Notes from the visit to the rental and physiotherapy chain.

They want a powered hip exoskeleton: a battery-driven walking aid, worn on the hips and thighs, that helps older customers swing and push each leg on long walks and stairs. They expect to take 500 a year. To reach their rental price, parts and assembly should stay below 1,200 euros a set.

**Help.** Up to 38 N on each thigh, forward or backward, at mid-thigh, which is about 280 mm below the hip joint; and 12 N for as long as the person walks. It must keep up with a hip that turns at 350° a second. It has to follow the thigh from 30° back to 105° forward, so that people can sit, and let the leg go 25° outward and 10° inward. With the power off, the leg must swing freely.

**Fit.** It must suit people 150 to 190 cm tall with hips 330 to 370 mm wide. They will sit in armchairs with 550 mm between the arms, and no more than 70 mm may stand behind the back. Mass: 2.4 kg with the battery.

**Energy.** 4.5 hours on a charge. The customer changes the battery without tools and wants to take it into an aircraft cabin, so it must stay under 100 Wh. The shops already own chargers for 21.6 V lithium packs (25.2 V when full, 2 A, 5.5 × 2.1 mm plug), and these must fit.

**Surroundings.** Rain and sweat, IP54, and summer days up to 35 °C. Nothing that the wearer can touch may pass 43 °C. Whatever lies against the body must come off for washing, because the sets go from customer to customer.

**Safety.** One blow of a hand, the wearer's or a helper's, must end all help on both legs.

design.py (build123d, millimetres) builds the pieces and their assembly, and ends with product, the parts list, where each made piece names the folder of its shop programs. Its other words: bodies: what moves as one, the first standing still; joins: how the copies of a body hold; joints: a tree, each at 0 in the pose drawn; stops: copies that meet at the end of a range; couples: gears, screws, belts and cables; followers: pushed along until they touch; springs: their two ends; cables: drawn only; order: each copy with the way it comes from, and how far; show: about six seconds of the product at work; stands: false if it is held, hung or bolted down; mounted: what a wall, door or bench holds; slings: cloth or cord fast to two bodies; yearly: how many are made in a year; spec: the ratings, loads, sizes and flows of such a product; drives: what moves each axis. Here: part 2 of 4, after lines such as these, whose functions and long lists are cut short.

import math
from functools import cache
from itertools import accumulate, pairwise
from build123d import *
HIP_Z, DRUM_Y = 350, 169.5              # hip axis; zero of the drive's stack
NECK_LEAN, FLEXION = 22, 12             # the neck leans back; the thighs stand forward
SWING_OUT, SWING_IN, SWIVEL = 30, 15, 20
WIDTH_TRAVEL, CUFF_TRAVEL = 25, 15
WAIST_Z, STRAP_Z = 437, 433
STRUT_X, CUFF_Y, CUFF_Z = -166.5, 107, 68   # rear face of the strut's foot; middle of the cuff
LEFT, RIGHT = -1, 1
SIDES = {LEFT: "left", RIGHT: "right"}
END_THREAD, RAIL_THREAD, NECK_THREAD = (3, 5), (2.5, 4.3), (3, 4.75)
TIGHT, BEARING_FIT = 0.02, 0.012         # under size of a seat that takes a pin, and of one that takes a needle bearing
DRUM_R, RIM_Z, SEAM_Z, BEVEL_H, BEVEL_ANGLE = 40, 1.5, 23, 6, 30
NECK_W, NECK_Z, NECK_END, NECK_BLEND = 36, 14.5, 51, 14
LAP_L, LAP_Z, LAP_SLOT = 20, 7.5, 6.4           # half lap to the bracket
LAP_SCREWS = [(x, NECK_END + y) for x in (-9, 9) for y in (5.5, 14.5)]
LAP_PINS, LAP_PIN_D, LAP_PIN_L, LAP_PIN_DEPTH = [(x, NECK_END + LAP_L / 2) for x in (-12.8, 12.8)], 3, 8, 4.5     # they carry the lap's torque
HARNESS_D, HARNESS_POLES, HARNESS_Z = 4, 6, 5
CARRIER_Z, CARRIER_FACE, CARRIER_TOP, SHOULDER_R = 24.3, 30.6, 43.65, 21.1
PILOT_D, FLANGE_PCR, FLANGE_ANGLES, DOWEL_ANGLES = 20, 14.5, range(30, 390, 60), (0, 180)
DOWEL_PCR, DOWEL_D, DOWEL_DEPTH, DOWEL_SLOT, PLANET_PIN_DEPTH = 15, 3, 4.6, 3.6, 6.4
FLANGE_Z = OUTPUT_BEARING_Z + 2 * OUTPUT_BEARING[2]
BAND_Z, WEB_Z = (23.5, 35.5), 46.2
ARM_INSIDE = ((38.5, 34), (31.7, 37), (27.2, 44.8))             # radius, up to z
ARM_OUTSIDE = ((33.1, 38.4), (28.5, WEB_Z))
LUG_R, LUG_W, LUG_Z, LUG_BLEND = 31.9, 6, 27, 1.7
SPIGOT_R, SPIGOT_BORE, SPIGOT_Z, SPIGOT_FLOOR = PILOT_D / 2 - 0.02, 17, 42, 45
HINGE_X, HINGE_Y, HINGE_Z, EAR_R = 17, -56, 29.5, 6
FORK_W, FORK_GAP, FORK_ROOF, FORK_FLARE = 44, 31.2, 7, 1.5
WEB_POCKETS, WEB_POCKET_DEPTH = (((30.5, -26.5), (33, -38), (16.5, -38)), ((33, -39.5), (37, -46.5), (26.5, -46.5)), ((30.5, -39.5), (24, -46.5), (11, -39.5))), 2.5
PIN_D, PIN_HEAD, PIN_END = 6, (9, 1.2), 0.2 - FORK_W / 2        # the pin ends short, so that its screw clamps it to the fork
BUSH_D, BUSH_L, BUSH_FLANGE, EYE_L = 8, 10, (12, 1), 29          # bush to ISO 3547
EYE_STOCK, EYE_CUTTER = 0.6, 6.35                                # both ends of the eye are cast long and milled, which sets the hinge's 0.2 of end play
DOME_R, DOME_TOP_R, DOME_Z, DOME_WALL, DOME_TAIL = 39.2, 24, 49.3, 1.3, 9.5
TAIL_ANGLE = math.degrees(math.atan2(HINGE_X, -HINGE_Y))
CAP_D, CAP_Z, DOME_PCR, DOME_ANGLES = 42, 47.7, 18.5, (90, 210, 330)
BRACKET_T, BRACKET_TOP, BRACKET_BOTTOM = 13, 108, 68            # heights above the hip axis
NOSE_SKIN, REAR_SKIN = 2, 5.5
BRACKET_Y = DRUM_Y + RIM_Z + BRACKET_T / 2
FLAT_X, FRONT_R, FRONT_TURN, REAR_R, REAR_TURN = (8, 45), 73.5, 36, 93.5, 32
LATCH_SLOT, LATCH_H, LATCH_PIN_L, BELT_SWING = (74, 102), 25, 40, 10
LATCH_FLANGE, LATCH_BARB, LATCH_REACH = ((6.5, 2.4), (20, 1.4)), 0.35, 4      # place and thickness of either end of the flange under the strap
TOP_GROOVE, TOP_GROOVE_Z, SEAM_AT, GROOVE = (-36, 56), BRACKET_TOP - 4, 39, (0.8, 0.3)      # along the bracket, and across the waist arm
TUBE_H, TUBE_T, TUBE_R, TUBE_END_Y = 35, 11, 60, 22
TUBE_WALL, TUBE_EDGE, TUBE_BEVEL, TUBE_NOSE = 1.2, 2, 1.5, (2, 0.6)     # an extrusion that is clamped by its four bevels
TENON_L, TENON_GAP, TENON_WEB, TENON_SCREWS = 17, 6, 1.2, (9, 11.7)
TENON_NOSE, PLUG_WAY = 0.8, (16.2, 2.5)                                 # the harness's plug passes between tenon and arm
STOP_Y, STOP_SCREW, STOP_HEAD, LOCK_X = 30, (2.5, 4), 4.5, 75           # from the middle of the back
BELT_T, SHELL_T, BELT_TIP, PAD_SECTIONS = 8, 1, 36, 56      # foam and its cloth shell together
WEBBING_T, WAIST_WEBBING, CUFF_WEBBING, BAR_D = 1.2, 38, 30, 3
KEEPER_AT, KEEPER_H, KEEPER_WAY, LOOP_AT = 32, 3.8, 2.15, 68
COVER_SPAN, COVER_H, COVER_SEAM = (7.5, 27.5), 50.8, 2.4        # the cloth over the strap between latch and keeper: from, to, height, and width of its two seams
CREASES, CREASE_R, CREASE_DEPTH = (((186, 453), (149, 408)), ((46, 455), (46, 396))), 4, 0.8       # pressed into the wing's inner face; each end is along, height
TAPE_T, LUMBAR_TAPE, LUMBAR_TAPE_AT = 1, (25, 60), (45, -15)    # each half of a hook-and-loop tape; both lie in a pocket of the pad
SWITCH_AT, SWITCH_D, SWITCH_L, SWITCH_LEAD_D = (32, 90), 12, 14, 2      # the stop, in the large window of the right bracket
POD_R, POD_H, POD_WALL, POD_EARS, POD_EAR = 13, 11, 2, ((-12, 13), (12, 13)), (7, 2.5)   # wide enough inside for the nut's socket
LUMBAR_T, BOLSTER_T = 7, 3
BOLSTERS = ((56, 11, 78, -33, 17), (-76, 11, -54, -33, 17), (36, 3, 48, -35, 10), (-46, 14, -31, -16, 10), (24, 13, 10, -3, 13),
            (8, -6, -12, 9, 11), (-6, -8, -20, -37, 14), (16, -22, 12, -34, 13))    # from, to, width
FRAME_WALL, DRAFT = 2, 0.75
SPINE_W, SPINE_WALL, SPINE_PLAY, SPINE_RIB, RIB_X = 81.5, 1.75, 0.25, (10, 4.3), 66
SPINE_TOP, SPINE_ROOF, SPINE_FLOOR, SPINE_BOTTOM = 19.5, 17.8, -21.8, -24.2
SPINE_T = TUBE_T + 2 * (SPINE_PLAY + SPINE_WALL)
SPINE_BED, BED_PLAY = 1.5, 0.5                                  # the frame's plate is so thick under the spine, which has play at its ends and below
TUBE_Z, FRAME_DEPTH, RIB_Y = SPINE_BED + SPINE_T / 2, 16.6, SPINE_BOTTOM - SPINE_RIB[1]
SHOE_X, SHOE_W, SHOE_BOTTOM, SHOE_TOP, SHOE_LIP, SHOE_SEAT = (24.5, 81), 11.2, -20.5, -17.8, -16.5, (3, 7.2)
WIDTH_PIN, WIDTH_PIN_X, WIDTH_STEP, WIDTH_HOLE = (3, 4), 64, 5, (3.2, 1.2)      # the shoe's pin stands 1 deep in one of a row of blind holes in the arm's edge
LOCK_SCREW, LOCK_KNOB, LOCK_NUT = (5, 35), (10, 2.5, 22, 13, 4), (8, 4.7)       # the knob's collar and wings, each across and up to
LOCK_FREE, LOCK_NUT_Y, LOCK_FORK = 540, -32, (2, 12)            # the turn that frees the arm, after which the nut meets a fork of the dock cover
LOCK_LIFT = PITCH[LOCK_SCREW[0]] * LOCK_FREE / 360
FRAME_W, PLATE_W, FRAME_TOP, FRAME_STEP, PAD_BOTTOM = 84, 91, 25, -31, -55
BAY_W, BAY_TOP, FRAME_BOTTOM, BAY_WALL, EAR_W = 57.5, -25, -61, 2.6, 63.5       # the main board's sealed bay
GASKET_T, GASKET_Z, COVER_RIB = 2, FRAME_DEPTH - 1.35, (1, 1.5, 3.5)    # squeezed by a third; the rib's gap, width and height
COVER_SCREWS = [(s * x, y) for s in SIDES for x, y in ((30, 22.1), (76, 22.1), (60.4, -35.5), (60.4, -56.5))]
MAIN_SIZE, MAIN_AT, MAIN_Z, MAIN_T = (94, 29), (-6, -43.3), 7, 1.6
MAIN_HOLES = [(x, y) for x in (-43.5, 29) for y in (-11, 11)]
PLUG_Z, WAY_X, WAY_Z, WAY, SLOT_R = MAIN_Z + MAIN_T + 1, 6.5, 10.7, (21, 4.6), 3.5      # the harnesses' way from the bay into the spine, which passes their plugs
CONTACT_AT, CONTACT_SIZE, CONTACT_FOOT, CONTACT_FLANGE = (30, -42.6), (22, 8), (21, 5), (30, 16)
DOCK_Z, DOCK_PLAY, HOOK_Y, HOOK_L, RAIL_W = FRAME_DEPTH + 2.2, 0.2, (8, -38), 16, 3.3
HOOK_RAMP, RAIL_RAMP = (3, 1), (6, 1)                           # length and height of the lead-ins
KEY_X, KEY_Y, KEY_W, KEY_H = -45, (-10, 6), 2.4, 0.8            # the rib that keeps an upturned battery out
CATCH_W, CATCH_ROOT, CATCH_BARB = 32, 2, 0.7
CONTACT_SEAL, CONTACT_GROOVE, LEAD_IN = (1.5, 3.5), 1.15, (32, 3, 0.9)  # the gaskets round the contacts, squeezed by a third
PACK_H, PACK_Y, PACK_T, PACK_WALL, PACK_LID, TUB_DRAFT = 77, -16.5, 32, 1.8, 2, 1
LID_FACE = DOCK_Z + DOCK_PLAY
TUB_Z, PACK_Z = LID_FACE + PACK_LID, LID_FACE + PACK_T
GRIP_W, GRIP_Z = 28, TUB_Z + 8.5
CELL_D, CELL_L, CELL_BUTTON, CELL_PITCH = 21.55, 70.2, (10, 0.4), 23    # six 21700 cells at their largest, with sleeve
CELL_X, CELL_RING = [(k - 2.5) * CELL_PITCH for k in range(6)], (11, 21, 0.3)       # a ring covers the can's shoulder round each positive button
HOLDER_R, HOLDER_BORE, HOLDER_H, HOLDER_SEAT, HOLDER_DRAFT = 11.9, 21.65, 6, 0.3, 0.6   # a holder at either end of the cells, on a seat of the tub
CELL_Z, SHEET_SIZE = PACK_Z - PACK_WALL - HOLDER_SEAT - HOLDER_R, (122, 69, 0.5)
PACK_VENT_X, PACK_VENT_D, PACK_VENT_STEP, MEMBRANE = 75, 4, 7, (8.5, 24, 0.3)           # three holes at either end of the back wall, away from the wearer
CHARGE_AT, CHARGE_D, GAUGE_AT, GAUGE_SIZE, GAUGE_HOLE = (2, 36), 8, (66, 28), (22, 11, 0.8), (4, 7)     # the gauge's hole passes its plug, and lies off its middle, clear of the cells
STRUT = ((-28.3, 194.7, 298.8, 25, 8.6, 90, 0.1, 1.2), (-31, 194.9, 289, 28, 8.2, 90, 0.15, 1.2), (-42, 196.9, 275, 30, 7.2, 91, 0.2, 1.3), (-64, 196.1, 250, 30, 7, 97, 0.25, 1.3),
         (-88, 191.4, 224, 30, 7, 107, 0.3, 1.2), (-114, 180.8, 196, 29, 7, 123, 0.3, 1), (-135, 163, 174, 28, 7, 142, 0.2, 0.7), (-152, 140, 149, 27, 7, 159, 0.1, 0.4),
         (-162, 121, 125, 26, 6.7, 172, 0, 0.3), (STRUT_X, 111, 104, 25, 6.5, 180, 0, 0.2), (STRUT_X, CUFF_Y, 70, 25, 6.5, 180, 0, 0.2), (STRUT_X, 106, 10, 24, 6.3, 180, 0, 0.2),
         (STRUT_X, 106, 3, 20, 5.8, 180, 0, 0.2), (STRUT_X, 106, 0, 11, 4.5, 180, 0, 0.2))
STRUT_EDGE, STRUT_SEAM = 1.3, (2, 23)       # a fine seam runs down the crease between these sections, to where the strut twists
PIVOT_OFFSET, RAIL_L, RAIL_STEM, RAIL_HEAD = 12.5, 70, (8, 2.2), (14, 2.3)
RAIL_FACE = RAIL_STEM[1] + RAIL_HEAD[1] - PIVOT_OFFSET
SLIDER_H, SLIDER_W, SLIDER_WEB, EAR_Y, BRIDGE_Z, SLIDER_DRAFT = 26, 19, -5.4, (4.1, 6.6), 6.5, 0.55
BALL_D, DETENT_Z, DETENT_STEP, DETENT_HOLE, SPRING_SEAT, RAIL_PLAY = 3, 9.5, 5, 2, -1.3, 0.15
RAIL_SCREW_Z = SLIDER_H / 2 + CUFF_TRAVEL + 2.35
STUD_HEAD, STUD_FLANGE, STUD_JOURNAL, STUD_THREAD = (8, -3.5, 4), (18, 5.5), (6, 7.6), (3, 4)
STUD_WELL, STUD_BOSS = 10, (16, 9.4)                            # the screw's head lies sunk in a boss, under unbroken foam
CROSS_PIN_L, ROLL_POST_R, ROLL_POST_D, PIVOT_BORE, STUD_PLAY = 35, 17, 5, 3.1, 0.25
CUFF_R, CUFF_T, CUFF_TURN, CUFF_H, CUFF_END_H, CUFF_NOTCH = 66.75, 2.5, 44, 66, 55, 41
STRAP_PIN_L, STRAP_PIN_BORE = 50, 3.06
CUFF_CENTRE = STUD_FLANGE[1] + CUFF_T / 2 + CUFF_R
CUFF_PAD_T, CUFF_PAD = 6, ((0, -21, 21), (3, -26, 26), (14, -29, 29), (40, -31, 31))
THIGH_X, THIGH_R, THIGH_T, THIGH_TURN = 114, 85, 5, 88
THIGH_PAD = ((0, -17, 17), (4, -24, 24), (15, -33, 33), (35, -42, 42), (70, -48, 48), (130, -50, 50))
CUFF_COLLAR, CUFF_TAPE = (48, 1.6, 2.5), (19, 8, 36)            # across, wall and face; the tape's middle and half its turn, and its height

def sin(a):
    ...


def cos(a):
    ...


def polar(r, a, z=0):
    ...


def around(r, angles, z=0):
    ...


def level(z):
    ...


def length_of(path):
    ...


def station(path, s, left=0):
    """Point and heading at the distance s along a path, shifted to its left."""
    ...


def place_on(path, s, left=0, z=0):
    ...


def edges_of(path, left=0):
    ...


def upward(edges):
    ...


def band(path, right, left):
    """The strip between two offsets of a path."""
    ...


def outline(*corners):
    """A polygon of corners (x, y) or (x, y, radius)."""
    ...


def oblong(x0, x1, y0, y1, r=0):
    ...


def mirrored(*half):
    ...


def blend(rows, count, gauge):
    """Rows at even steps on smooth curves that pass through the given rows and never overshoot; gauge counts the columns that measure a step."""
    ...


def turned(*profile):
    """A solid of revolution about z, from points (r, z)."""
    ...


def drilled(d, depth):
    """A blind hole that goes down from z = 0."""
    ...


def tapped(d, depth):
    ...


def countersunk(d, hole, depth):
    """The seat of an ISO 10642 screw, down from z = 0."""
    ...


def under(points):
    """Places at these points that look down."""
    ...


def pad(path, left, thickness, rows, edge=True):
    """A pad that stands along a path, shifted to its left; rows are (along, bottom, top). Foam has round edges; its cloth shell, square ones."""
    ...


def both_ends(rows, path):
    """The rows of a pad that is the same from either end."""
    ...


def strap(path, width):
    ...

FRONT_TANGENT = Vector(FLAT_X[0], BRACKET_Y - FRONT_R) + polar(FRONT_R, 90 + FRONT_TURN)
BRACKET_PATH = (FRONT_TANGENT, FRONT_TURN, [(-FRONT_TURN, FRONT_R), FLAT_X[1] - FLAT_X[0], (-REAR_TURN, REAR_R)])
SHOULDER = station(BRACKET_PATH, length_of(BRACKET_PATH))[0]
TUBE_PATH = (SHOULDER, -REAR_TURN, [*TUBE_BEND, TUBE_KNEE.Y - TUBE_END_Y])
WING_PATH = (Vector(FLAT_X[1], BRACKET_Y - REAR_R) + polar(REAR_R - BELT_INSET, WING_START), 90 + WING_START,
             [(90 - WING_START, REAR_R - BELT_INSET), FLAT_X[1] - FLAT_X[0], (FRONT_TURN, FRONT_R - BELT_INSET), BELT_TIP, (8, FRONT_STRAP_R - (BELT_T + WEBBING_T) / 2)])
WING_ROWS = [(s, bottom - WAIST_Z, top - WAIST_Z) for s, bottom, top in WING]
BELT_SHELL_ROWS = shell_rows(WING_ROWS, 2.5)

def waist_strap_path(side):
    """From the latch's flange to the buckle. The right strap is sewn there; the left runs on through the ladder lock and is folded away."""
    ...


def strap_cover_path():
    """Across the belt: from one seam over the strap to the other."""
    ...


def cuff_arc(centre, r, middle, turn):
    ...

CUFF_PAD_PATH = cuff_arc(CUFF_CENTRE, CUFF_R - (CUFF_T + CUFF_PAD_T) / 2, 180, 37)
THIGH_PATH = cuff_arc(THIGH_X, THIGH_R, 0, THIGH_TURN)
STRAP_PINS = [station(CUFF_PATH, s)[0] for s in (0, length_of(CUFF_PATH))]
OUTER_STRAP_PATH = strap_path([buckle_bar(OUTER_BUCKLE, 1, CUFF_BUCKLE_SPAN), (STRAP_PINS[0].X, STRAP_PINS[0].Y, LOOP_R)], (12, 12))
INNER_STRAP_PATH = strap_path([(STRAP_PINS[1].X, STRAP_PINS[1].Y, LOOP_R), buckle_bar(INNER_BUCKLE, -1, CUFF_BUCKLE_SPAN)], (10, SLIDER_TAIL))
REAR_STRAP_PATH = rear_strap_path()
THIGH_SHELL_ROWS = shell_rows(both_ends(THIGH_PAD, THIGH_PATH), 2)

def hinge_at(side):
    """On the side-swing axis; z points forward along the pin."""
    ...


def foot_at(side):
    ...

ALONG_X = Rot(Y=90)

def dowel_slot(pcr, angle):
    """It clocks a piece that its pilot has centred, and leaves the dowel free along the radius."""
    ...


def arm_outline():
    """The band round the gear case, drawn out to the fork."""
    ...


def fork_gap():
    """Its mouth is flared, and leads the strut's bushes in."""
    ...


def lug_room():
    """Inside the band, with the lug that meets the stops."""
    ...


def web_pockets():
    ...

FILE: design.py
@cache
def make_right_output_arm():
    with BuildPart() as arm:
        extrude(level(BAND_Z[0]) * arm_outline(), BAND_Z[1] - BAND_Z[0])
        extrude(level(BAND_Z[0]) * fork_gap(), BAND_Z[1] - BAND_Z[0], mode=Mode.SUBTRACT)
        for pocket in web_pockets():
            extrude(level(BAND_Z[0]) * pocket, WEB_POCKET_DEPTH, mode=Mode.SUBTRACT)
        with BuildSketch(Plane.YZ), Locations((HINGE_Y, HINGE_Z)):      # round ears
            Rectangle(EAR_R + 1, 3 * EAR_R, align=(Align.MAX, Align.CENTER))
            Circle(EAR_R, mode=Mode.SUBTRACT)
        extrude(amount=2 * DRUM_R, both=True, mode=Mode.SUBTRACT)
        for r, z in ARM_OUTSIDE:
            with BuildSketch(level(BAND_Z[1])):
                Circle(r)
            extrude(amount=z - BAND_Z[1])
        (band_r, ledge), *steps = ARM_INSIDE
        extrude(level(LUG_Z) * lug_room(), ledge - LUG_Z, mode=Mode.SUBTRACT)
        for r, z in ((band_r, LUG_Z), *steps):
            with BuildSketch(level(BAND_Z[0])):
                Circle(r)
            extrude(amount=z - BAND_Z[0], mode=Mode.SUBTRACT)
        add(turned((0, SPIGOT_Z), (SPIGOT_R, SPIGOT_Z), (SPIGOT_R, FLANGE_Z), (SHOULDER_R, FLANGE_Z), (SHOULDER_R, WEB_Z), (0, WEB_Z)))
        with BuildSketch(level(SPIGOT_Z)):      # blind, so that the gears stay shut in
            Circle(SPIGOT_BORE / 2)
        extrude(amount=SPIGOT_FLOOR - SPIGOT_Z, mode=Mode.SUBTRACT)
        with BuildSketch(level(WEB_Z)):
            add(dowel_slot(DOWEL_PCR, 0))
            with Locations(*around(DOME_PCR, [a + TAIL_ANGLE for a in DOME_ANGLES])):
                Circle(1)
        extrude(amount=-5, mode=Mode.SUBTRACT)
        with Locations(*around(FLANGE_PCR, FLANGE_ANGLES, WEB_Z)):
            add(countersunk(3, 3.2, WEB_Z - FLANGE_Z), mode=Mode.SUBTRACT)
        with BuildSketch(Plane.YZ), Locations((HINGE_Y, HINGE_Z)):
            Circle(PIN_D / 2)
        extrude(amount=2 * DRUM_R, both=True, mode=Mode.SUBTRACT)
    return arm.part


@cache
def make_left_output_arm():
    with BuildPart() as arm:
        add(mirror(make_right_output_arm(), Plane.YZ, mode=Mode.PRIVATE))
    return arm.part


def dome_body(inset):
    """The dome less a wall: a quarter ellipse all round, drawn out toward the fork along -y."""
    sections = []
    for t in (0, 11, 22, 33, 44, 55, 66, 76, 84):
        rise = (DOME_Z - BAND_Z[1] - inset) * sin(t) / sin(84)
        r = DOME_TOP_R + (DOME_R - DOME_TOP_R - inset) * (cos(t) - cos(84)) / (1 - cos(84)) * (1 - 0.04 * sin(t))
        tail = lambda a: DOME_TAIL * (1 - sin(t) / sin(84)) ** 0.9 * cos(min(abs(a - 270) * 2, 90)) ** 2
        sections.append(Wire(Edge.make_spline([polar(r + tail(a % 360), a, BAND_Z[1] + rise) for a in range(90, 450, 9)], periodic=True, parameters=list(range(41)))))
    return Solid.make_loft(sections)


@cache
def make_dome():
    with BuildPart() as dome:
        add(dome_body(0))
        add(dome_body(DOME_WALL), mode=Mode.SUBTRACT)
        add(turned((0, WEB_Z), (CAP_D / 2 + 1, WEB_Z), (CAP_D / 2 + 1.3, DOME_Z - 0.8), (0, DOME_Z - 0.8)))
        add(turned((0, WEB_Z), (DOME_PCR - 3.6, WEB_Z), (DOME_PCR - 3.5, CAP_Z), (CAP_D / 2 + 0.1, CAP_Z), (CAP_D / 2 + 0.5, DOME_Z), (0, DOME_Z)), mode=Mode.SUBTRACT)
        with Locations(*around(DOME_PCR, DOME_ANGLES, CAP_Z)):
            add(countersunk(2, 2.2, 2), mode=Mode.SUBTRACT)
    return dome.part


@cache
def make_centre_cap():
    r = CAP_D / 2
    with BuildPart() as cap:
        add(turned((0, 0), (r, 0), (r - 0.1, 1.3), (r - 0.5, 1.6), (r - 1.2, 1.6), (r - 1.5, 1.3), (r / 2, 1.9, 200), (0, 1.9)))
    return cap.part


@cache
def make_hinge_pin():
    r, half, head, top = PIN_D / 2 - 0.01, FORK_W / 2, PIN_HEAD[0] / 2, FORK_W / 2 + PIN_HEAD[1]
    with BuildPart() as pin:
        add(turned((0, PIN_END), (r - 0.3, PIN_END), (r, PIN_END + 0.5), (r, half), (head, half), (head, top - 0.4), (head - 0.4, top), (0, top)))
        with Locations(*under([(0, 0, PIN_END)])):
            add(tapped(*END_THREAD), mode=Mode.SUBTRACT)
    return pin.part


# ================================================================ Strut and cuff
def strut_stations():
    """Planes across the strut, with y out of its outer face, and the sizes there."""
    rows = blend(STRUT, 64, 4)
    points = [Vector(*row[:3]) - foot_at(RIGHT).position for row in rows]
    for k, (_, _, _, width, thick, facing, ridge, crease) in enumerate(rows):
        along = (points[min(k + 1, len(rows) - 1)] - points[max(k - 1, 0)]).normalized()
        out = (polar(1, facing) - along * polar(1, facing).dot(along)).normalized()
        yield Plane(points[k], x_dir=out.cross(along), z_dir=along), width / 2 - STRUT_EDGE, thick, ridge, crease


def strut_sections():
    r = STRUT_EDGE
    for plane, a, thick, ridge, crease in strut_stations():
        edges = [Edge.make_line((-a, 0), (a, 0))]
        for way in (1, -1):
            edge = Vector(way * (a + r * sin(45)), r + r * cos(45))
            rise = thick - crease - edge.Y
            edges += [Edge.make_three_point_arc((way * a, 0), (way * (a + r), r), edge), Edge.make_bezier(edge, edge + Vector(-way * rise, rise), (ridge * a, thick))]
        yield plane * Wire(edges)


def strut_seam():
    """A vee along the crease."""
    width, depth = GROOVE
    vee = Wire.make_polygon([(0, -depth), (width, depth), (-width, depth)])
    return Solid.make_loft([plane * Pos(ridge * a, thick) * vee for plane, a, thick, ridge, _ in strut_stations()][slice(*STRUT_SEAM)])


def eye_plane():
    """Across the strut's eye: x outward, y up toward the fork's roof."""
    return Plane(hinge_at(RIGHT).position - foot_at(RIGHT).position, x_dir=(0, 1, 0), z_dir=(cos(FLEXION), 0, -sin(FLEXION)))


@cache
def strut_casting():
    corner = lambda swing: (FORK_ROOF - EAR_R * sin(swing)) / cos(swing)      # these corners meet the fork's roof
    with BuildPart() as strut:
        add(Solid.make_loft(list(strut_sections())))
        add(strut_seam(), mode=Mode.SUBTRACT)
        with BuildSketch(eye_plane()):
            add(upward([Edge.make_three_point_arc((-EAR_R, 0), (0, -EAR_R), (EAR_R, 0)),
                        *Wire.make_polygon([(EAR_R, 0), (EAR_R, corner(SWING_OUT)), (1.5, EAR_R + 0.2), (-1.5, EAR_R + 0.2), (-EAR_R, corner(SWING_IN)), (-EAR_R, 0)], close=False).edges()]))
        extrude(amount=EYE_L / 2 + EYE_STOCK, both=True)
    return strut.part


@cache
def make_right_strut():
    with BuildPart() as strut:
        add(strut_casting())
        with BuildSketch(eye_plane() * Plane.ZY), Locations(*((way * (EYE_L + EYE_CUTTER) / 2, 0) for way in (-1, 1))):
            SlotCenterToCenter(2 * EAR_R + 1, EYE_CUTTER, rotation=90)
        extrude(amount=EAR_R + 0.5, both=True, mode=Mode.SUBTRACT)
        with BuildSketch(eye_plane()):
            Circle(BUSH_D / 2)
        extrude(amount=EYE_L / 2, both=True, mode=Mode.SUBTRACT)
        with Locations(*(Pos(0.1, 0, CUFF_Z + way * RAIL_SCREW_Z) * ALONG_X for way in (-1, 1))):
            add(tapped(*RAIL_THREAD), mode=Mode.SUBTRACT)
    return strut.part


@cache
def make_left_strut():
    with BuildPart() as strut:
        add(mirror(make_right_strut(), Plane.XZ, mode=Mode.PRIVATE))
    return strut.part


def rail_section(play=0.0):
    stem, head, neck = RAIL_STEM[0] / 2 + play, RAIL_HEAD[0] / 2 + play, RAIL_FACE - RAIL_HEAD[1] - play
    half = [(-PIVOT_OFFSET - play, stem), (neck, stem), (neck, head), (RAIL_FACE + play, head)]
    return [*half, *((x, -y) for x, y in half[::-1])]


DETENTS = [DETENT_Z + k for k in range(-CUFF_TRAVEL, CUFF_TRAVEL + 1, DETENT_STEP)]


@cache
def make_cuff_rail():
    with BuildPart() as rail:
        extrude(outline(*rail_section()), RAIL_L / 2, both=True)
        with BuildSketch(Plane.YZ):
            with Locations(*((0, z) for z in DETENTS)):
                Circle(DETENT_HOLE / 2)
            with Locations((0, RAIL_SCREW_Z), (0, -RAIL_SCREW_Z)):
                Circle(1.35)
        extrude(amount=-PIVOT_OFFSET, mode=Mode.SUBTRACT)
    return rail.part


@cache
def slider_moulding():
    h, flange = SLIDER_H / 2, STUD_HEAD[2]
    flank = lambda z: ((flange - abs(z) * sin(SWIVEL)) / cos(SWIVEL), z)        # the stud's flange lies on these at the ends of its swing
    with BuildPart() as slider:
        with BuildSketch(level(BRIDGE_Z), mode=Mode.PRIVATE) as section:
            add(oblong(0.3 - PIVOT_OFFSET, SLIDER_WEB, -SLIDER_W / 2, SLIDER_W / 2, 1))
            for way in (-1, 1):
                add(oblong(SLIDER_WEB - 1, flange + 1, *sorted(way * y for y in EAR_Y)))
            add(outline(*rail_section(RAIL_PLAY)), mode=Mode.SUBTRACT)
        for end in (h, -h):
            extrude(section.sketch, end - BRIDGE_Z, taper=SLIDER_DRAFT)
        extrude(level(BRIDGE_Z) * oblong(SLIDER_WEB - 1, flange, -EAR_Y[0] - 0.5, EAR_Y[0] + 0.5), h - BRIDGE_Z)
        with BuildSketch(Plane.XZ):
            add(outline((-PIVOT_OFFSET, -h - 1), flank(-h - 1), flank(-2.5), (flange - 0.4, 0), flank(2.5), flank(h + 1), (-PIVOT_OFFSET, h + 1)))
        extrude(amount=SLIDER_W, both=True, mode=Mode.INTERSECT)
        with BuildSketch(Plane.YZ.offset(SPRING_SEAT)), Locations((0, DETENT_Z)):
            Circle(BALL_D / 2 + 0.05)
        extrude(amount=RAIL_FACE - SPRING_SEAT, mode=Mode.SUBTRACT)
    return slider.part


@cache
def make_cuff_slider():
    with BuildPart() as slider:
        add(slider_moulding())
        Cylinder(PIVOT_BORE / 2, SLIDER_W, rotation=(90, 0, 0), mode=Mode.SUBTRACT)
    return slider.part


@cache
def make_swivel_stud():
    (head, nose, neck), (flange, face), (journal, end) = STUD_HEAD, STUD_FLANGE, STUD_JOURNAL
    with BuildPart() as stud:
        add(turned((0, nose), (head / 2 - 0.5, nose), (head / 2, nose + 0.5), (head / 2, neck), (flange / 2, neck), (flange / 2, face), (journal / 2 - 0.05, face),
                   (journal / 2 - 0.05, end - 0.3), (journal / 2 - 0.35, end), (0, end)))
        with Locations((0, 0, end)):
            add(tapped(*STUD_THREAD), mode=Mode.SUBTRACT)
        Cylinder((BAR_D - TIGHT) / 2, flange, rotation=(90, 0, 0), mode=Mode.SUBTRACT)
    return stud.part


def cuff_collar():
    """The round wall on the cuff plate's outer side, which hides the swivel."""
    size, wall, face = CUFF_COLLAR
    r, spread = size / 2, size / 4 * sin(DRAFT)
    with BuildPart(mode=Mode.PRIVATE) as collar:
        add(ALONG_X * turned((r - wall, face, 0.5), (r, face, 0.8), (r + spread, face + size / 4), (r - wall - spread, face + size / 4)))
        with Locations((CUFF_CENTRE, 0)):
            Cylinder(CUFF_R + CUFF_T / 4, CUFF_H, mode=Mode.SUBTRACT)
    return collar.part


@cache
def make_cuff_plate():
    pin, face, end = STRAP_PINS[0], STUD_FLANGE[1], STUD_JOURNAL[1] - STUD_PLAY
    post = SWIVEL + math.degrees(math.asin((BAR_D + ROLL_POST_D) / 2 / ROLL_POST_R))        # the posts meet the cross pin at the ends of the roll
    with BuildPart() as plate:
        with BuildSketch():
            add(band(cuff_arc(CUFF_CENTRE, CUFF_R, 180, CUFF_TURN + 12), -CUFF_T / 2, CUFF_T / 2))
            with Locations(*STRAP_PINS):
                Circle(BAR_D)
        extrude(amount=CUFF_H / 2, both=True)
        with BuildSketch(Plane.YZ):
            corners = [(pin.Y + 7, CUFF_END_H / 2 - 0.5, 8), (pin.Y / 2, CUFF_H / 2 - 0.1, 40)]
            half = [*corners, *((-y, z, r) for y, z, r in corners[::-1])]
            add(outline(*half, *((y, -z, r) for y, z, r in half[::-1])))
            with Locations((pin.Y, 0), (-pin.Y, 0)):
                RectangleRounded(2 * BAR_D + 1.6, CUFF_NOTCH, 1, mode=Mode.SUBTRACT)
            with Locations((pin.Y + 6, 0), (-pin.Y - 6, 0)):
                Rectangle(12, CUFF_WEBBING + 2, mode=Mode.SUBTRACT)
        extrude(amount=CUFF_R, mode=Mode.INTERSECT)
        with BuildSketch(Plane.YZ.offset(face + 1)):
            Circle(STUD_BOSS[0] / 2)
        extrude(amount=STUD_BOSS[1] - face - 1, taper=3)
        with BuildSketch(Plane.YZ.offset(end)):
            Circle(STUD_WELL / 2)
        extrude(amount=STUD_BOSS[1] - end, taper=-3, mode=Mode.SUBTRACT)
        with BuildSketch(Plane.YZ.offset(-BAR_D / 2 + 0.5)), Locations(*around(ROLL_POST_R, (post, -post, 180 + post, 180 - post))):
            Circle(ROLL_POST_D / 2 - 0.02)
        extrude(amount=face + 3.8, taper=-1)
        add(cuff_collar())
        with BuildSketch(Plane.YZ):
            Circle(STUD_JOURNAL[0] / 2 + 0.05)
        extrude(amount=end, mode=Mode.SUBTRACT)
        with Locations(*STRAP_PINS):
            Cylinder(STRAP_PIN_BORE / 2, CUFF_H, mode=Mode.SUBTRACT)
    return plate.part

@cache
def make_cuff_pad():
    with BuildPart() as foam:
        add(pad(CUFF_PAD_PATH, 0, CUFF_PAD_T, both_ends(CUFF_PAD, CUFF_PAD_PATH)))
        with BuildSketch(Plane.YZ):
            Circle(STUD_BOSS[0] / 2 + 0.7)
        extrude(amount=STUD_BOSS[1] + 0.1, mode=Mode.SUBTRACT)
        (middle, turn, height), floor = CUFF_TAPE, CUFF_R - CUFF_T / 2 - 2 * TAPE_T
        with BuildPart(mode=Mode.PRIVATE) as pockets:       # for its tapes
            with BuildSketch(Plane.YZ), Locations(*((way * CUFF_R * sin(middle) - way, 0) for way in (-1, 1))):
                RectangleRounded(2 * CUFF_R * sin(turn) + 2, height + 2, 1)
            extrude(amount=CUFF_R)
            with Locations((CUFF_CENTRE, 0)):
                Cylinder(floor, CUFF_H, mode=Mode.SUBTRACT)
        add(pockets.part, mode=Mode.SUBTRACT)
    return foam.part


@cache
def make_thigh_pad():
    with BuildPart() as foam:
        add(pad(THIGH_PATH, 0, THIGH_T, both_ends(THIGH_PAD, THIGH_PATH)))
    return foam.part


@cache
def make_thigh_shell():
    with BuildPart() as shell:
        add(pad(THIGH_PATH, -(THIGH_T + SHELL_T) / 2, SHELL_T, THIGH_SHELL_ROWS, edge=False))
    return shell.part


@cache
def make_outer_cuff_strap():
    return strap(OUTER_STRAP_PATH, CUFF_WEBBING)


@cache
def make_inner_cuff_strap():
    return strap(INNER_STRAP_PATH, CUFF_WEBBING)


@cache
def make_rear_cuff_strap():
    return strap(REAR_STRAP_PATH, CUFF_WEBBING)


# ================================================================ Waist; brackets have their origin on the hip axis, mid-way between the hips
NECK_PLANE = Plane((0, 0, 0), x_dir=(cos(NECK_LEAN), 0, -sin(NECK_LEAN)), z_dir=(0, -1, 0))
TENON_PATH = (SHOULDER, -REAR_TURN, [TENON_L])
TENON_PLACES = [place_on(TENON_PATH, TENON_SCREWS[0], -TUBE_T / 2, way * TENON_SCREWS[1]) * Rot(X=90) for way in (-1, 1)]
SIDE_VIEW = Plane.XZ.offset(-BRACKET_Y - BRACKET_T)


def on_neck(x, y):
    """A point of the leaning neck, as (x, z)."""
    return x * cos(NECK_LEAN) + y * sin(NECK_LEAN), y * cos(NECK_LEAN) - x * sin(NECK_LEAN)


def on_lap(point):
    return NECK_PLANE.location * Pos(*point, -DRUM_Y - LAP_Z)


def layer(view, inner, outer):
    """What an outline, seen from the side, covers of the bracket between two depths from its middle."""
    past_nose = (Vector(FLAT_X[0], BRACKET_Y - FRONT_R) + polar(FRONT_R, 140), 50, [(-50, FRONT_R), *BRACKET_PATH[2][1:]])
    return Solid.extrude(SIDE_VIEW * view, (0, -4 * BRACKET_T, 0)) & Solid.extrude(band(past_nose, inner, outer), (0, 0, 2 * BRACKET_TOP))


def bracket_cheek():
    """The slope that leads into the large window."""
    views = [SIDE_VIEW.offset(BRACKET_T / 2 + depth) * outline((x, 99), (20, 99), (32, 76.5), (x + 19, 76.5)) for x, depth in ((-8, -0.3), (12.5, REAR_SKIN - 1.3))]
    return Solid.make_loft([view.outer_wire() for view in views])


@cache
def bracket_casting():
    top, bottom, half = BRACKET_TOP, BRACKET_BOTTOM, BRACKET_T / 2
    middle, w, tenon_t, tenon_h = WAIST_Z - HIP_Z, NECK_W / 2, TUBE_T / 2 - TUBE_WALL - 0.15, TUBE_H / 2 - TUBE_EDGE - 0.15
    with BuildPart() as bracket:
        with BuildSketch():
            add(band(BRACKET_PATH, -half, half))
            with Locations(FRONT_TANGENT):
                Circle(half)
        extrude(amount=top)
        with BuildSketch(SIDE_VIEW):
            add(outline((-50, top), (110, top), (110, bottom), (*on_neck(w, 80.6), 5), on_neck(w, NECK_END), on_neck(-w, NECK_END), (*on_neck(-w, 64), 2), (-1, 73, 2.5), (-10, bottom, 6), (-50, bottom)))
            add(oblong(-55, -32, *LATCH_SLOT), mode=Mode.SUBTRACT)
        extrude(amount=4 * BRACKET_T, mode=Mode.INTERSECT)
        # hollowed from the belt's side, less deeply behind the neck, where it is twisted and the harness lies
        add(layer(outline((-33, LATCH_SLOT[0]), (-33, LATCH_SLOT[1]), (-28, LATCH_SLOT[1]), (-28, top - 2, 1.5), (-7, top - 2, 1), (-7, 101),
                          (6, 76, 1), (-3, 76, 1), (-11, bottom + 2, 2), (-28, bottom + 2, 1.5), (-28, LATCH_SLOT[0])), -half - 1, half - NOSE_SKIN), mode=Mode.SUBTRACT)
        add(layer(outline((-9, top - 2), (88, top - 2, 2), (88, bottom + 6, 2), (46, bottom + 6, 6), (*on_neck(5, 73), 1), (*on_neck(0, 73), 1), (28, 78, 1), (10, 101, 1), (-9, 101)),
                  -half - 1, half - REAR_SKIN), mode=Mode.SUBTRACT)
        add(layer(outline((-8, 103), (12, 103), (30, 77), (12, 74.5), (3, 75)), -half - 1, -0.8), mode=Mode.SUBTRACT)
        with BuildSketch(NECK_PLANE.offset(-DRUM_Y - LAP_Z)):
            add(oblong(-w - 0.15, w + 0.15, NECK_END - 5, NECK_END + LAP_L + 0.3))
        extrude(amount=BRACKET_T, mode=Mode.SUBTRACT)
        with BuildSketch(NECK_PLANE.offset(-DRUM_Y - HARNESS_Z - LAP_SLOT / 2)):
            add(oblong(-LAP_SLOT / 2, LAP_SLOT / 2, NECK_END - 5, NECK_END + LAP_L + 6))
        extrude(amount=BRACKET_T, mode=Mode.SUBTRACT)
        # tenon for the waist arm, with a glue gap all round, a lead-in, and a groove for the harness and its plug
        with BuildPart(mode=Mode.PRIVATE) as tenon:
            Box(TENON_L, 2 * tenon_t, 2 * tenon_h, align=(Align.MIN, Align.CENTER, Align.CENTER))
            chamfer(tenon.faces().sort_by(Axis.X)[-1].edges(), TENON_NOSE)
        add(place_on(TENON_PATH, 0, 0, middle) * tenon.part)
        for width, floor in ((TENON_GAP, TENON_WEB), (PLUG_WAY[0], PLUG_WAY[1] + TUBE_WALL - TUBE_T / 2)):
            add(layer(oblong(80, 110, middle - width / 2, middle + width / 2), -half - 1, floor), mode=Mode.SUBTRACT)
            extrude(level(middle) * band(TENON_PATH, -half, floor), width / 2, both=True, mode=Mode.SUBTRACT)
        # groove, raised panel, rib, nicks, windows and the sloping cheek of the large window
        add(layer(oblong(*TOP_GROOVE, TOP_GROOVE_Z - GROOVE[0] / 2, TOP_GROOVE_Z + GROOVE[0] / 2), half - GROOVE[1], half + 2), mode=Mode.SUBTRACT)
        add(layer(oblong(52, 67, bottom + 3, top - 7, 1.5), half - 1, half + 0.9))
        add(layer(outline((30, 76), (31, 58, 0.4), (35, 76)), half - 1, half + 1.2))
        for z in (top - 5, bottom - 2.5):
            add(layer(oblong(58, 64, z, z + 5), half - 1.2, half + 2), mode=Mode.SUBTRACT)
        with BuildSketch(SIDE_VIEW):
            add(outline((-25, 102, 2), (-17, 102, 3), (-7, 86, 5), (-18, 72, 3), (-25, 72, 2)))
            add(outline((12, 99), (52, 99, 0.8), (32, 76, 1.5)))
            add(oblong(70, 79, 73.5, 102, 2))
            with Locations((84.5, 74.5)):
                Circle(1.8)
        extrude(amount=4 * BRACKET_T, mode=Mode.SUBTRACT)
        add(bracket_cheek(), mode=Mode.SUBTRACT)
    return bracket.part


@cache
def drilled_bracket():
    with BuildPart() as bracket:
        add(bracket_casting())
        with Locations(*map(on_lap, LAP_SCREWS)):
            add(tapped(*NECK_THREAD), mode=Mode.SUBTRACT)
        with Locations(*map(on_lap, LAP_PINS)):
            add(drilled(LAP_PIN_D, LAP_PIN_DEPTH), mode=Mode.SUBTRACT)
        with Locations(*(Pos(0, 0, WAIST_Z - HIP_Z) * place for place in TENON_PLACES)):
            Cylinder(1.5, 2 * TUBE_T, mode=Mode.SUBTRACT)
        with Locations(FRONT_TANGENT):
            Cylinder((BAR_D - TIGHT) / 2, 3 * BRACKET_TOP, mode=Mode.SUBTRACT)
    return bracket.part


POD_PLACE = Plane((SWITCH_AT[0], BRACKET_Y + BRACKET_T / 2, SWITCH_AT[1]), x_dir=(-1, 0, 0), z_dir=(0, 1, 0)).location
POD_SCREWS = [POD_PLACE * Pos(*ear) for ear in POD_EARS]


@cache
def make_right_bracket():
    with BuildPart() as bracket:
        add(drilled_bracket())
        with Locations(*POD_SCREWS):
            Cylinder(1.25, 2 * REAR_SKIN + 1, mode=Mode.SUBTRACT)
    return bracket.part


@cache
def make_left_bracket():
    with BuildPart() as bracket:
        add(mirror(drilled_bracket(), Plane.XZ, mode=Mode.PRIVATE))
    return bracket.part


@cache
def make_switch_pod():
    """It carries the stop on the right hip, where the wearer sees its lamp and a palm finds it."""
    inside, roof, (ear, thick) = POD_R - POD_WALL, POD_H - POD_WALL, POD_EAR
    with BuildPart() as pod:
        with BuildSketch():
            for x, y in POD_EARS:
                SlotCenterPoint((x / 2, y / 2), (x, y), ear)
            with Locations(*POD_EARS):
                Circle(1.35, mode=Mode.SUBTRACT)
        extrude(amount=thick)
        add(turned((0, 0), (POD_R, 0), (POD_R - POD_H * sin(2), POD_H, 2), (0, POD_H)))
        add(turned((0, 0), (inside, 0), (inside - roof * sin(2), roof, 0.5), (0, roof)), mode=Mode.SUBTRACT)
        Cylinder(SWITCH_D / 2 + 0.1, 3 * POD_H, mode=Mode.SUBTRACT)
    return pod.part


def on_arm(y, left=0, z=0):
    """A place on the waist arm's inner end, so far from the middle of the back."""
    return place_on(TUBE_PATH, length_of(TUBE_PATH) - y + TUBE_END_Y, left, z)


WIDTH_HOLES = range(WIDTH_PIN_X - WIDTH_TRAVEL, WIDTH_PIN_X + 1, WIDTH_STEP)


def tube_section():
    """Its outside and its bore, across and upward."""
    t, h = TUBE_T / 2, TUBE_H / 2
    half = [(t - TUBE_BEVEL, -h), (t, TUBE_BEVEL - h), (t, h - TUBE_BEVEL), (t - TUBE_BEVEL, h)]
    return [*half, *((-x, -y) for x, y in half)], [(a * (t - TUBE_WALL), b * (h - TUBE_EDGE)) for a, b in ((1, -1), (1, 1), (-1, 1), (-1, -1))]


def tube_nose(way):
    """The line of the lead-in on one broad face of the arm's inner end."""
    length, depth = TUBE_NOSE
    return [tuple(station(TUBE_PATH, length_of(TUBE_PATH) + k * length, way * (TUBE_T / 2 - (k + 1) * depth))[0])[:2] for k in (-2, 1)]


@cache
def make_waist_arm():
    """It is the same above and below, so that it serves either side."""
    outside, bore = tube_section()
    with BuildPart() as arm:
        with BuildSketch(Plane(SHOULDER, x_dir=polar(1, 90 - REAR_TURN), z_dir=polar(1, -REAR_TURN))):
            add(outline(*outside))
            add(outline(*bore), mode=Mode.SUBTRACT)
        sweep(path=Wire(edges_of(TUBE_PATH)))
        with Locations(*TENON_PLACES):
            Cylinder(1.6, 4, mode=Mode.SUBTRACT)
        for way in (-1, 1):
            extrude(outline(*tube_nose(way), tuple(on_arm(TUBE_END_Y, way * TUBE_T).position)[:2]), TUBE_H, both=True, mode=Mode.SUBTRACT)
            with Locations(on_arm(STOP_Y, 0, way * TUBE_H / 2)):
                Cylinder(STOP_SCREW[0] / 2, 3 * TUBE_EDGE, mode=Mode.SUBTRACT)
            with Locations(*(on_arm(y, 0, way * TUBE_H / 2) for y in WIDTH_HOLES)):
                Cylinder(WIDTH_HOLE[0] / 2, 2 * WIDTH_HOLE[1], mode=Mode.SUBTRACT)
            with Locations(place_on(TUBE_PATH, SEAM_AT, 0, way * TUBE_H / 2)):
                Box(GROOVE[0], 2 * TUBE_T, 2 * GROOVE[1], mode=Mode.SUBTRACT)
    return arm.part


def wing_crease(start, end):
    """A shallow round groove, which runs out at both ends."""
    sections = []
    for k, depth in enumerate((-0.3, *[CREASE_DEPTH] * 5, -0.3)):
        s, z = (a + (b - a) * k / 6 for a, b in zip(start, end))
        sections.append(place_on(WING_PATH, s, BELT_T / 2 + CREASE_R - depth, z - WAIST_Z) * Wire.make_circle(CREASE_R))
    return Solid.make_loft(sections)


@cache
def make_right_belt_wing():
    with BuildPart() as wing:
        add(pad(WING_PATH, SHELL_T / 2, BELT_T - SHELL_T, WING_ROWS))
        for ends in CREASES:
            add(wing_crease(*ends), mode=Mode.SUBTRACT)
    return wing.part


@cache
def make_right_belt_shell():
    with BuildPart() as shell:
        add(pad(WING_PATH, (SHELL_T - BELT_T) / 2, SHELL_T, BELT_SHELL_ROWS, edge=False))
    return shell.part


@cache
def make_left_belt_shell():
    with BuildPart() as shell:
        add(mirror(make_right_belt_shell(), Plane.XZ, mode=Mode.PRIVATE))
    return shell.part


@cache
def make_left_belt_wing():
    with BuildPart() as wing:
        add(mirror(make_right_belt_wing(), Plane.XZ, mode=Mode.PRIVATE))
    return wing.part


@cache
def make_lumbar_pad():
    with BuildPart() as foam:
        extrude(oblong(-PLATE_W, PLATE_W, PAD_BOTTOM, FRAME_TOP, 10), -LUMBAR_T, taper=2)
        fillet(foam.faces().sort_by(Axis.Z)[0].edges(), 3.5)
        for x0, y0, x1, y1, width in BOLSTERS:
            with BuildPart(mode=Mode.PRIVATE) as bolster:
                with BuildSketch(level(1 - LUMBAR_T)):
                    SlotCenterPoint(((x0 + x1) / 2, (y0 + y1) / 2), (x1, y1), width)
                extrude(amount=-BOLSTER_T - 1 - width / 50, taper=20)
                fillet(bolster.faces().sort_by(Axis.Z)[0].edges(), 2.5)
            add(bolster.part)
        with BuildSketch(), Locations(*((side * LUMBAR_TAPE_AT[0], LUMBAR_TAPE_AT[1]) for side in SIDES)):      # pockets for its tapes
            RectangleRounded(LUMBAR_TAPE[0] + 2, LUMBAR_TAPE[1] + 2, 1)
        extrude(amount=-2 * TAPE_T, mode=Mode.SUBTRACT)
    return foam.part


@cache
def make_belt_latch():
    """The belt's pull seats its thick hook on the bracket's pin, and a thin finger keeps it there. Its flange, at y > 0, is sewn between belt and strap; x points forward."""
    foot, r, ((root, thick), (tip, thin)) = BRACKET_T / 2, BAR_D / 2, LATCH_FLANGE
    back, face, finger, lip, barb = -5.4, -3.6, -2.6, -1.7, LATCH_BARB - BAR_D / 2
    with BuildPart() as latch:
        with BuildSketch():
            add(outline((back, face, 1), (LATCH_REACH, face), (LATCH_REACH, finger), (1.5, barb), (1, barb), (0.4, finger), (-3.5, finger, 0.4), (-3.5, lip, 0.4), (-1, lip), (-1, 0), (0.3, r - 0.1),
                        (2, r, 1), (root, foot - thick, 6), (tip, foot - thin), (tip, foot), (back, foot, 1.5)))
            Circle(r, mode=Mode.SUBTRACT)
            SlotCenterPoint((-1, 3.9), (0.6, 4.1), 1.6, mode=Mode.SUBTRACT)     # cored to an even wall
        extrude(amount=LATCH_H / 2, both=True, taper=0.5)
    return latch.part


def keeper_passage():
    return Box(12, WAIST_WEBBING + 0.6, 2 * KEEPER_WAY, mode=Mode.PRIVATE)


@cache
def make_strap_keeper():
    """A bridge over the waist strap, wider below than above; z points away from the belt."""
    with BuildPart() as keeper:
        extrude(outline((-2.2, 24, 1.5), (-4.2, -24, 1.5), (4.2, -24, 1.5), (2.2, 24, 1.5)), KEEPER_H, taper=5)
        fillet(keeper.faces().sort_by(Axis.Z)[-1].edges(), 0.8)
        add(keeper_passage(), mode=Mode.SUBTRACT)
    return keeper.part


@cache
def make_strap_cover():
    with BuildPart() as cover:
        extrude(band(strap_cover_path(), -SHELL_T / 2, SHELL_T / 2), (COVER_SPAN[1] - COVER_SPAN[0]) / 2, both=True)
    return cover.part


@cache
def make_right_waist_strap():
    return strap(waist_strap_path(RIGHT), WAIST_WEBBING)


@cache
def make_left_waist_strap():
    return strap(waist_strap_path(LEFT), WAIST_WEBBING)


# ================================================================ Lumbar frame and battery
MAIN_SCREWS = [(MAIN_AT[0] + x, MAIN_AT[1] + y) for x, y in MAIN_HOLES]
VEE = TUBE_H / 2 + TUBE_T / 2 - TUBE_BEVEL      # a bevel of the arm lies where its distances along y and z add up to this


def both_flanks(*half):
    """A section, as (y, z) about the waist arms, from its half."""
    return [*half, *((y, -z) for y, z in half[::-1])]


def spine_section():
    """Its outside, and its bore, whose roof is a vee for the arms' upper bevels."""
    t, rib, bore = SPINE_T / 2, SPINE_RIB[0] / 2, TUBE_T / 2 + SPINE_PLAY
    return (both_flanks((SPINE_TOP, t), (SPINE_BOTTOM, t), (SPINE_BOTTOM, rib), (RIB_Y, rib)),
            both_flanks((SPINE_ROOF, VEE - SPINE_ROOF), (VEE - bore, bore), (SPINE_FLOOR, bore)))


def harness_way():
    """The round-ended slot in the spine's thick floor, as (x, z)."""
    return Pos(0, WAY_Z - TUBE_Z) * SlotOverall(*WAY, mode=Mode.PRIVATE).face()


@cache
def make_spine():
    """Both waist arms are clamped in it, and it carries one hip's reaction to the other."""
    outside, bore = spine_section()
    with BuildPart() as spine:
        with BuildSketch(Plane.YZ):
            add(outline(*outside))
            add(outline(*bore), mode=Mode.SUBTRACT)
        extrude(amount=SPINE_W, both=True)
        extrude(oblong(-RIB_X, RIB_X, RIB_Y, SPINE_BOTTOM), SPINE_T, both=True, mode=Mode.SUBTRACT)     # the rib stays only round the thumb screws
        with BuildSketch(Plane.XZ):
            add(harness_way())
            with Locations((LOCK_X, 0), (-LOCK_X, 0)):
                Circle(LOCK_SCREW[0] / 2)
        extrude(amount=-RIB_Y, mode=Mode.SUBTRACT)
    return spine.part


def shoe_section():
    return both_flanks((SHOE_TOP, VEE + SHOE_TOP), (SHOE_LIP, VEE + SHOE_LIP), (SHOE_LIP, SHOE_W / 2), (SHOE_BOTTOM, SHOE_W / 2))


def shoe_slot():
    """The head of the arm's width screw meets its ends; as (x, z)."""
    return Pos(STOP_Y + WIDTH_TRAVEL / 2, 0) * SlotOverall(WIDTH_TRAVEL + STOP_HEAD, STOP_HEAD + 0.3, mode=Mode.PRIVATE).face()


@cache
def make_clamp_shoe():
    """The thumb screw lifts its pin into the arm and presses its vee under it, and the arm into the spine's vee."""
    hole, seat = (size / 2 for size in SHOE_SEAT)
    with BuildPart() as shoe:
        extrude(Plane.YZ.offset(SHOE_X[0]) * outline(*shoe_section()), SHOE_X[1] - SHOE_X[0])
        with BuildSketch(Plane.XZ):
            add(shoe_slot())
            with Locations((WIDTH_PIN_X, 0)):
                Circle((WIDTH_PIN[0] - TIGHT) / 2)
        extrude(amount=-SHOE_BOTTOM, mode=Mode.SUBTRACT)
        with Locations(Location((LOCK_X, SHOE_BOTTOM, 0), (90, 0, 0))):
            add(turned((0, 0), (seat, 0), (hole, hole - seat), (hole, SHOE_BOTTOM), (0, SHOE_BOTTOM)), mode=Mode.SUBTRACT)
    return shoe.part


def bay_outline(inset=0.0):
    return oblong(inset - BAY_W, BAY_W - inset, FRAME_BOTTOM + inset, BAY_TOP - inset, max(4 - inset, 1))


def slot_outline(r, top, spread=0.0):
    """A slot with a round foot about the origin, open toward +y; spread widens it to either side."""
    foot, flare = spread + r + 0.01, spread + r + top * sin(2)
    return mirrored((flare, top), (foot, -r, r - 0.1))


SLOT_PLACE = Location((0, BAY_TOP - BAY_WALL / 2 - 0.1, WAY_Z), (90, 0, 0))
SLOT_SPREAD = WAY[0] / 2 - SLOT_R


@cache
def make_lumbar_frame():
    t, top, step, low = FRAME_WALL, FRAME_TOP, FRAME_STEP, FRAME_BOTTOM
    room = lambda inset: oblong(inset - FRAME_W, FRAME_W - inset, step + inset, top - inset, 4 - inset)
    with BuildPart() as frame:
        extrude(mirrored((EAR_W, low, 4), (EAR_W, step, 1), (PLATE_W, step, 4), (PLATE_W, top, 4)), t)
        # room of the spine, open for the waist arms, the thumb screws and the battery's catch
        extrude(level(t) * room(0), FRAME_DEPTH - t, taper=DRAFT)
        extrude(level(FRAME_DEPTH) * room(t - 0.3), t - FRAME_DEPTH, taper=DRAFT, mode=Mode.SUBTRACT)
        with BuildSketch(level(t + 0.8)), Locations((FRAME_W, 0), (-FRAME_W, 0)):
            add(oblong(-1.5 * t, 1.5 * t, SPINE_FLOOR, TUBE_H / 2 + 0.5))
        extrude(amount=FRAME_DEPTH - t, taper=-DRAFT, mode=Mode.SUBTRACT)
        for side in SIDES:
            extrude(Location((side * LOCK_X, step, TUBE_Z), (90, 0, 0)) * slot_outline(LOCK_SCREW[0] / 2 + 0.4, TUBE_Z), 1.5 * t, both=True, mode=Mode.SUBTRACT)
        with Locations((0, top, FRAME_DEPTH)):
            Box(CATCH_W + 2, 3 * t, 1.4, mode=Mode.SUBTRACT)
        # bay of the main board; its rim carries the gasket
        extrude(level(GASKET_Z) * oblong(-BAY_W, BAY_W, low, BAY_TOP), t, mode=Mode.SUBTRACT)
        extrude(level(t) * bay_outline(), GASKET_Z - t, taper=DRAFT)
        extrude(level(GASKET_Z) * bay_outline(BAY_WALL), t - GASKET_Z, taper=DRAFT, mode=Mode.SUBTRACT)
        extrude(SLOT_PLACE * slot_outline(SLOT_R, GASKET_Z - WAY_Z + 1, SLOT_SPREAD), BAY_WALL, both=True, mode=Mode.SUBTRACT)
        with BuildSketch(level(t)), Locations(*((math.copysign(BAY_W, x), y) for x, y in COVER_SCREWS if y < step)):    # webs to the lower bosses
            Rectangle(2.4, 1.6)
        extrude(amount=GASKET_Z - t - 0.5, taper=DRAFT)
        for places, height, boss, hole in ((COVER_SCREWS, FRAME_DEPTH, 5.6, 2.1), (MAIN_SCREWS, MAIN_Z, 4.4, 1.8)):
            with BuildSketch(level(t)), Locations(*places):
                Circle(boss / 2)
            extrude(amount=height - t, taper=DRAFT)
            with BuildSketch(level(height)), Locations(*places):
                Circle(hole / 2)
            extrude(amount=1.3 - height, taper=0.5, mode=Mode.SUBTRACT)
        with BuildSketch(level(SPINE_BED)):     # bed of the spine, which lies against flats of the four upper bosses
            add(oblong(-SPINE_W - BED_PLAY, SPINE_W + BED_PLAY, SPINE_BOTTOM - BED_PLAY, SPINE_TOP))
        extrude(amount=FRAME_DEPTH, taper=-0.5, mode=Mode.SUBTRACT)
    return frame.part


def gasket(outside, inside):
    with BuildPart() as foam:
        with BuildSketch():
            add(outside)
            add(inside, mode=Mode.SUBTRACT)
        extrude(amount=GASKET_T)
    return foam.part


def bay_gasket_outlines():
    return bay_outline(0.2), bay_outline(BAY_WALL)


@cache
def make_bay_gasket():
    return gasket(*bay_gasket_outlines())


def contact_gasket_outlines(play=0.0):
    x, y = (size / 2 for size in CONTACT_SIZE)
    return [oblong(-x - r, x + r, -y - r, y + r, r) for r in (CONTACT_SEAL[1] + play, CONTACT_SEAL[0] - play)]


@cache
def make_contact_gasket():
    return gasket(*contact_gasket_outlines())


def hook_windows():
    """The steel that forms the undersides of the battery's four hooks, each with a ramp at its mouth."""
    roof, (length, rise) = TUB_Z + DOCK_PLAY, HOOK_RAMP
    with BuildPart(mode=Mode.PRIVATE) as windows:
        with BuildSketch(level(FRAME_DEPTH)), Locations(*((side * (FRAME_W + 2), y) for side in SIDES for y in HOOK_Y)):
            Rectangle(RAIL_W, HOOK_L + 1)
        extrude(amount=roof + 2 * rise - FRAME_DEPTH, taper=DRAFT)
        with BuildSketch(Plane.YZ), Locations(*((y + HOOK_L / 2, roof) for y in HOOK_Y)):
            add(outline((-HOOK_L - 1, 0), (-length, 0), (length, 2 * rise), (length, 3 * rise), (-HOOK_L - 1, 3 * rise)))
        extrude(amount=PLATE_W, both=True, mode=Mode.SUBTRACT)
    return windows.part


@cache
def make_dock_cover():
    low, high, lip = PACK_Y - PACK_H / 2, PACK_Y + PACK_H / 2 + DOCK_PLAY, TUB_Z + DOCK_PLAY + 1.8
    with BuildPart() as dock:
        with BuildSketch(level(FRAME_DEPTH)):
            add(mirrored((EAR_W, FRAME_BOTTOM, 2), (EAR_W, low, 1), (PLATE_W, low, 4), (PLATE_W, FRAME_TOP, 4)))
            for side in SIDES:      # slits that free the catch
                add(oblong(*sorted((side * CATCH_W / 2, side * (CATCH_W / 2 + 1.5))), CATCH_ROOT, FRAME_TOP + 5, 0.6), mode=Mode.SUBTRACT)
            with Locations(CONTACT_AT):
                Rectangle(CONTACT_SIZE[0] + 0.6, CONTACT_SIZE[1] + 0.6, mode=Mode.SUBTRACT)
        extrude(amount=DOCK_Z - FRAME_DEPTH)
        # a rib keeps it flat on the gasket, and two forks keep the thumb screws captive
        gap, width, height = COVER_RIB
        extrude(level(FRAME_DEPTH) * bay_outline(BAY_WALL + gap), -height, taper=DRAFT)
        extrude(level(FRAME_DEPTH) * bay_outline(BAY_WALL + gap + width), -height, taper=-DRAFT, mode=Mode.SUBTRACT)
        with BuildSketch(level(FRAME_DEPTH)):       # two tongues hold the arms up while their shoes are lowered, and keep the shoes in
            for side in SIDES:
                add(oblong(*sorted((side * (SPINE_W + 0.3), side * FRAME_W)), SPINE_FLOOR + 0.2, -TUBE_H / 2 - 0.1))
        extrude(amount=TUBE_Z - TUBE_T / 2 + TUBE_BEVEL - FRAME_DEPTH, taper=DRAFT)
        prong = (LOCK_SCREW[0] + LOCK_FORK[0]) / 2 + 0.25
        with BuildSketch(level(FRAME_DEPTH)), Locations(*((side * LOCK_X + way * prong, LOCK_NUT_Y - LOCK_NUT[1] - LOCK_LIFT + 0.04) for side in SIDES for way in (-1, 1))):
            Rectangle(*LOCK_FORK, align=(Align.CENTER, Align.MAX))
        extrude(amount=TUBE_Z - LOCK_SCREW[0] / 2 - FRAME_DEPTH, taper=DRAFT)
        # hooks, key, ledge and catch of the battery, and the groove of the contacts' gasket
        with Locations((*CONTACT_AT, DOCK_Z - CONTACT_GROOVE)):
            add(gasket(*contact_gasket_outlines(0.15)), mode=Mode.SUBTRACT)
        with BuildSketch(level(DOCK_Z)):
            with Locations(*((side * (FRAME_W + 3.1), y) for side in SIDES for y in HOOK_Y)):
                Rectangle(5, HOOK_L)
        extrude(amount=lip - DOCK_Z, taper=DRAFT)
        add(hook_windows(), mode=Mode.SUBTRACT)
        extrude(level(DOCK_Z) * oblong(KEY_X - KEY_W / 2, KEY_X + KEY_W / 2, *KEY_Y, 1), DOCK_PLAY + KEY_H)
        extrude(level(DOCK_Z) * oblong(3 - BAY_W, BAY_W - 3, low - 2, low), 3)
        with BuildSketch(Plane.YZ):
            Polygon((high, DOCK_Z), (high, LID_FACE + CATCH_BARB), (high + 0.6, LID_FACE + CATCH_BARB), (FRAME_TOP, DOCK_Z), align=None)
        extrude(amount=CATCH_W / 2, both=True)
        extrude(level(FRAME_DEPTH) * oblong(-CATCH_W / 2 - 0.5, CATCH_W / 2 + 0.5, CATCH_ROOT + 2, FRAME_TOP), 0.7, mode=Mode.SUBTRACT)
        with Locations(*((x, y, DOCK_Z) for x, y in COVER_SCREWS)):
            add(countersunk(2.2, 2.7, 3), mode=Mode.SUBTRACT)
    return dock.part


def pack_outline(inset=0.0):
    return oblong(inset - FRAME_W, FRAME_W - inset, PACK_Y - PACK_H / 2 + inset, PACK_Y + PACK_H / 2 - inset, 7 - inset)


def pack_body(inset):
    with BuildPart(mode=Mode.PRIVATE) as body:
        extrude(level(TUB_Z) * pack_outline(inset), PACK_Z - TUB_Z - inset, taper=TUB_DRAFT)
        fillet(body.faces().sort_by(Axis.Z)[-1].edges(), 4 - inset)
    return body.part


def on_tub(edge, point, z):
    """A place on the tub's leaning wall, over a point of its rim; z looks out of it, and x along the rim."""
    out = polar(cos(TUB_DRAFT), edge, sin(TUB_DRAFT))
    return Plane(Vector(*point, z) - polar((z - TUB_Z) * sin(TUB_DRAFT), edge), x_dir=polar(1, edge - 90), z_dir=out).location


CHARGE_PLACE, GAUGE_PLACE = on_tub(180, (-FRAME_W, CHARGE_AT[0]), CHARGE_AT[1]), on_tub(90, (GAUGE_AT[0], PACK_Y + PACK_H / 2), GAUGE_AT[1])
TUB_HOLES = ((CHARGE_PLACE, CHARGE_D + 0.2), (GAUGE_PLACE * Pos(GAUGE_HOLE[0], 0), GAUGE_HOLE[1]))

@cache
def tub_moulding():
    with BuildPart() as tub:
        add(pack_body(0))
        add(pack_body(PACK_WALL), mode=Mode.SUBTRACT)
        # seats of the two cell holders, ribs at their ends, and the vents
        floor, reach, rows = PACK_Z - PACK_WALL, CELL_X[-1] + HOLDER_R + 0.1, [PACK_Y + end * (CELL_L - HOLDER_H + 0.5) / 2 for end in (-1, 1)]
        with BuildSketch(level(floor)), Locations(*((0, y) for y in rows)):
            Rectangle(2 * CELL_X[-1] + 4, HOLDER_H + 0.5)
        extrude(amount=-HOLDER_SEAT)
        with BuildPart(mode=Mode.PRIVATE) as ribs:
            with BuildSketch(level(floor + 0.5)), Locations(*((side * (reach + 0.7), y + math.copysign(PACK_WALL, y - PACK_Y)) for side in SIDES for y in rows)):
                Rectangle(1.6, HOLDER_H + 2 * PACK_WALL)
            extrude(amount=CELL_Z - 2.5 - floor, taper=HOLDER_DRAFT)
            add(pack_body(PACK_WALL / 2), mode=Mode.INTERSECT)
        add(ribs.part)
        with BuildSketch(level(floor)), Locations(*((side * PACK_VENT_X, PACK_Y) for side in SIDES)), GridLocations(0, PACK_VENT_STEP, 1, 3):
            Circle(PACK_VENT_D / 2)
        extrude(amount=PACK_WALL, mode=Mode.SUBTRACT)
        with BuildSketch(level(TUB_Z)), Locations((0, PACK_Y + PACK_H / 2)):
            Rectangle(GRIP_W, 3 * PACK_WALL)
        extrude(amount=GRIP_Z - TUB_Z, taper=3, mode=Mode.SUBTRACT)
    return tub.part


@cache
def make_battery_tub():
    with BuildPart() as tub:
        add(tub_moulding())
        for place, size in TUB_HOLES:
            with Locations(place):
                Cylinder(size / 2, 3 * PACK_WALL, mode=Mode.SUBTRACT)
    return tub.part


def face_reliefs():
    """In the lid's flat face: the ramp that rides onto the contacts' gasket, and the groove for the dock's key."""
    (width, length, height), low = LEAD_IN, PACK_Y - PACK_H / 2
    with BuildPart(mode=Mode.PRIVATE) as reliefs:
        extrude(Plane.YZ.offset(CONTACT_AT[0]) * outline((low, LID_FACE), (low + length, LID_FACE), (low, LID_FACE + height)), width / 2, both=True)
        extrude(level(LID_FACE) * oblong(KEY_X - KEY_W / 2 - 0.5, KEY_X + KEY_W / 2 + 0.5, low, KEY_Y[1] + 1), KEY_H + DOCK_PLAY)
    return reliefs.part
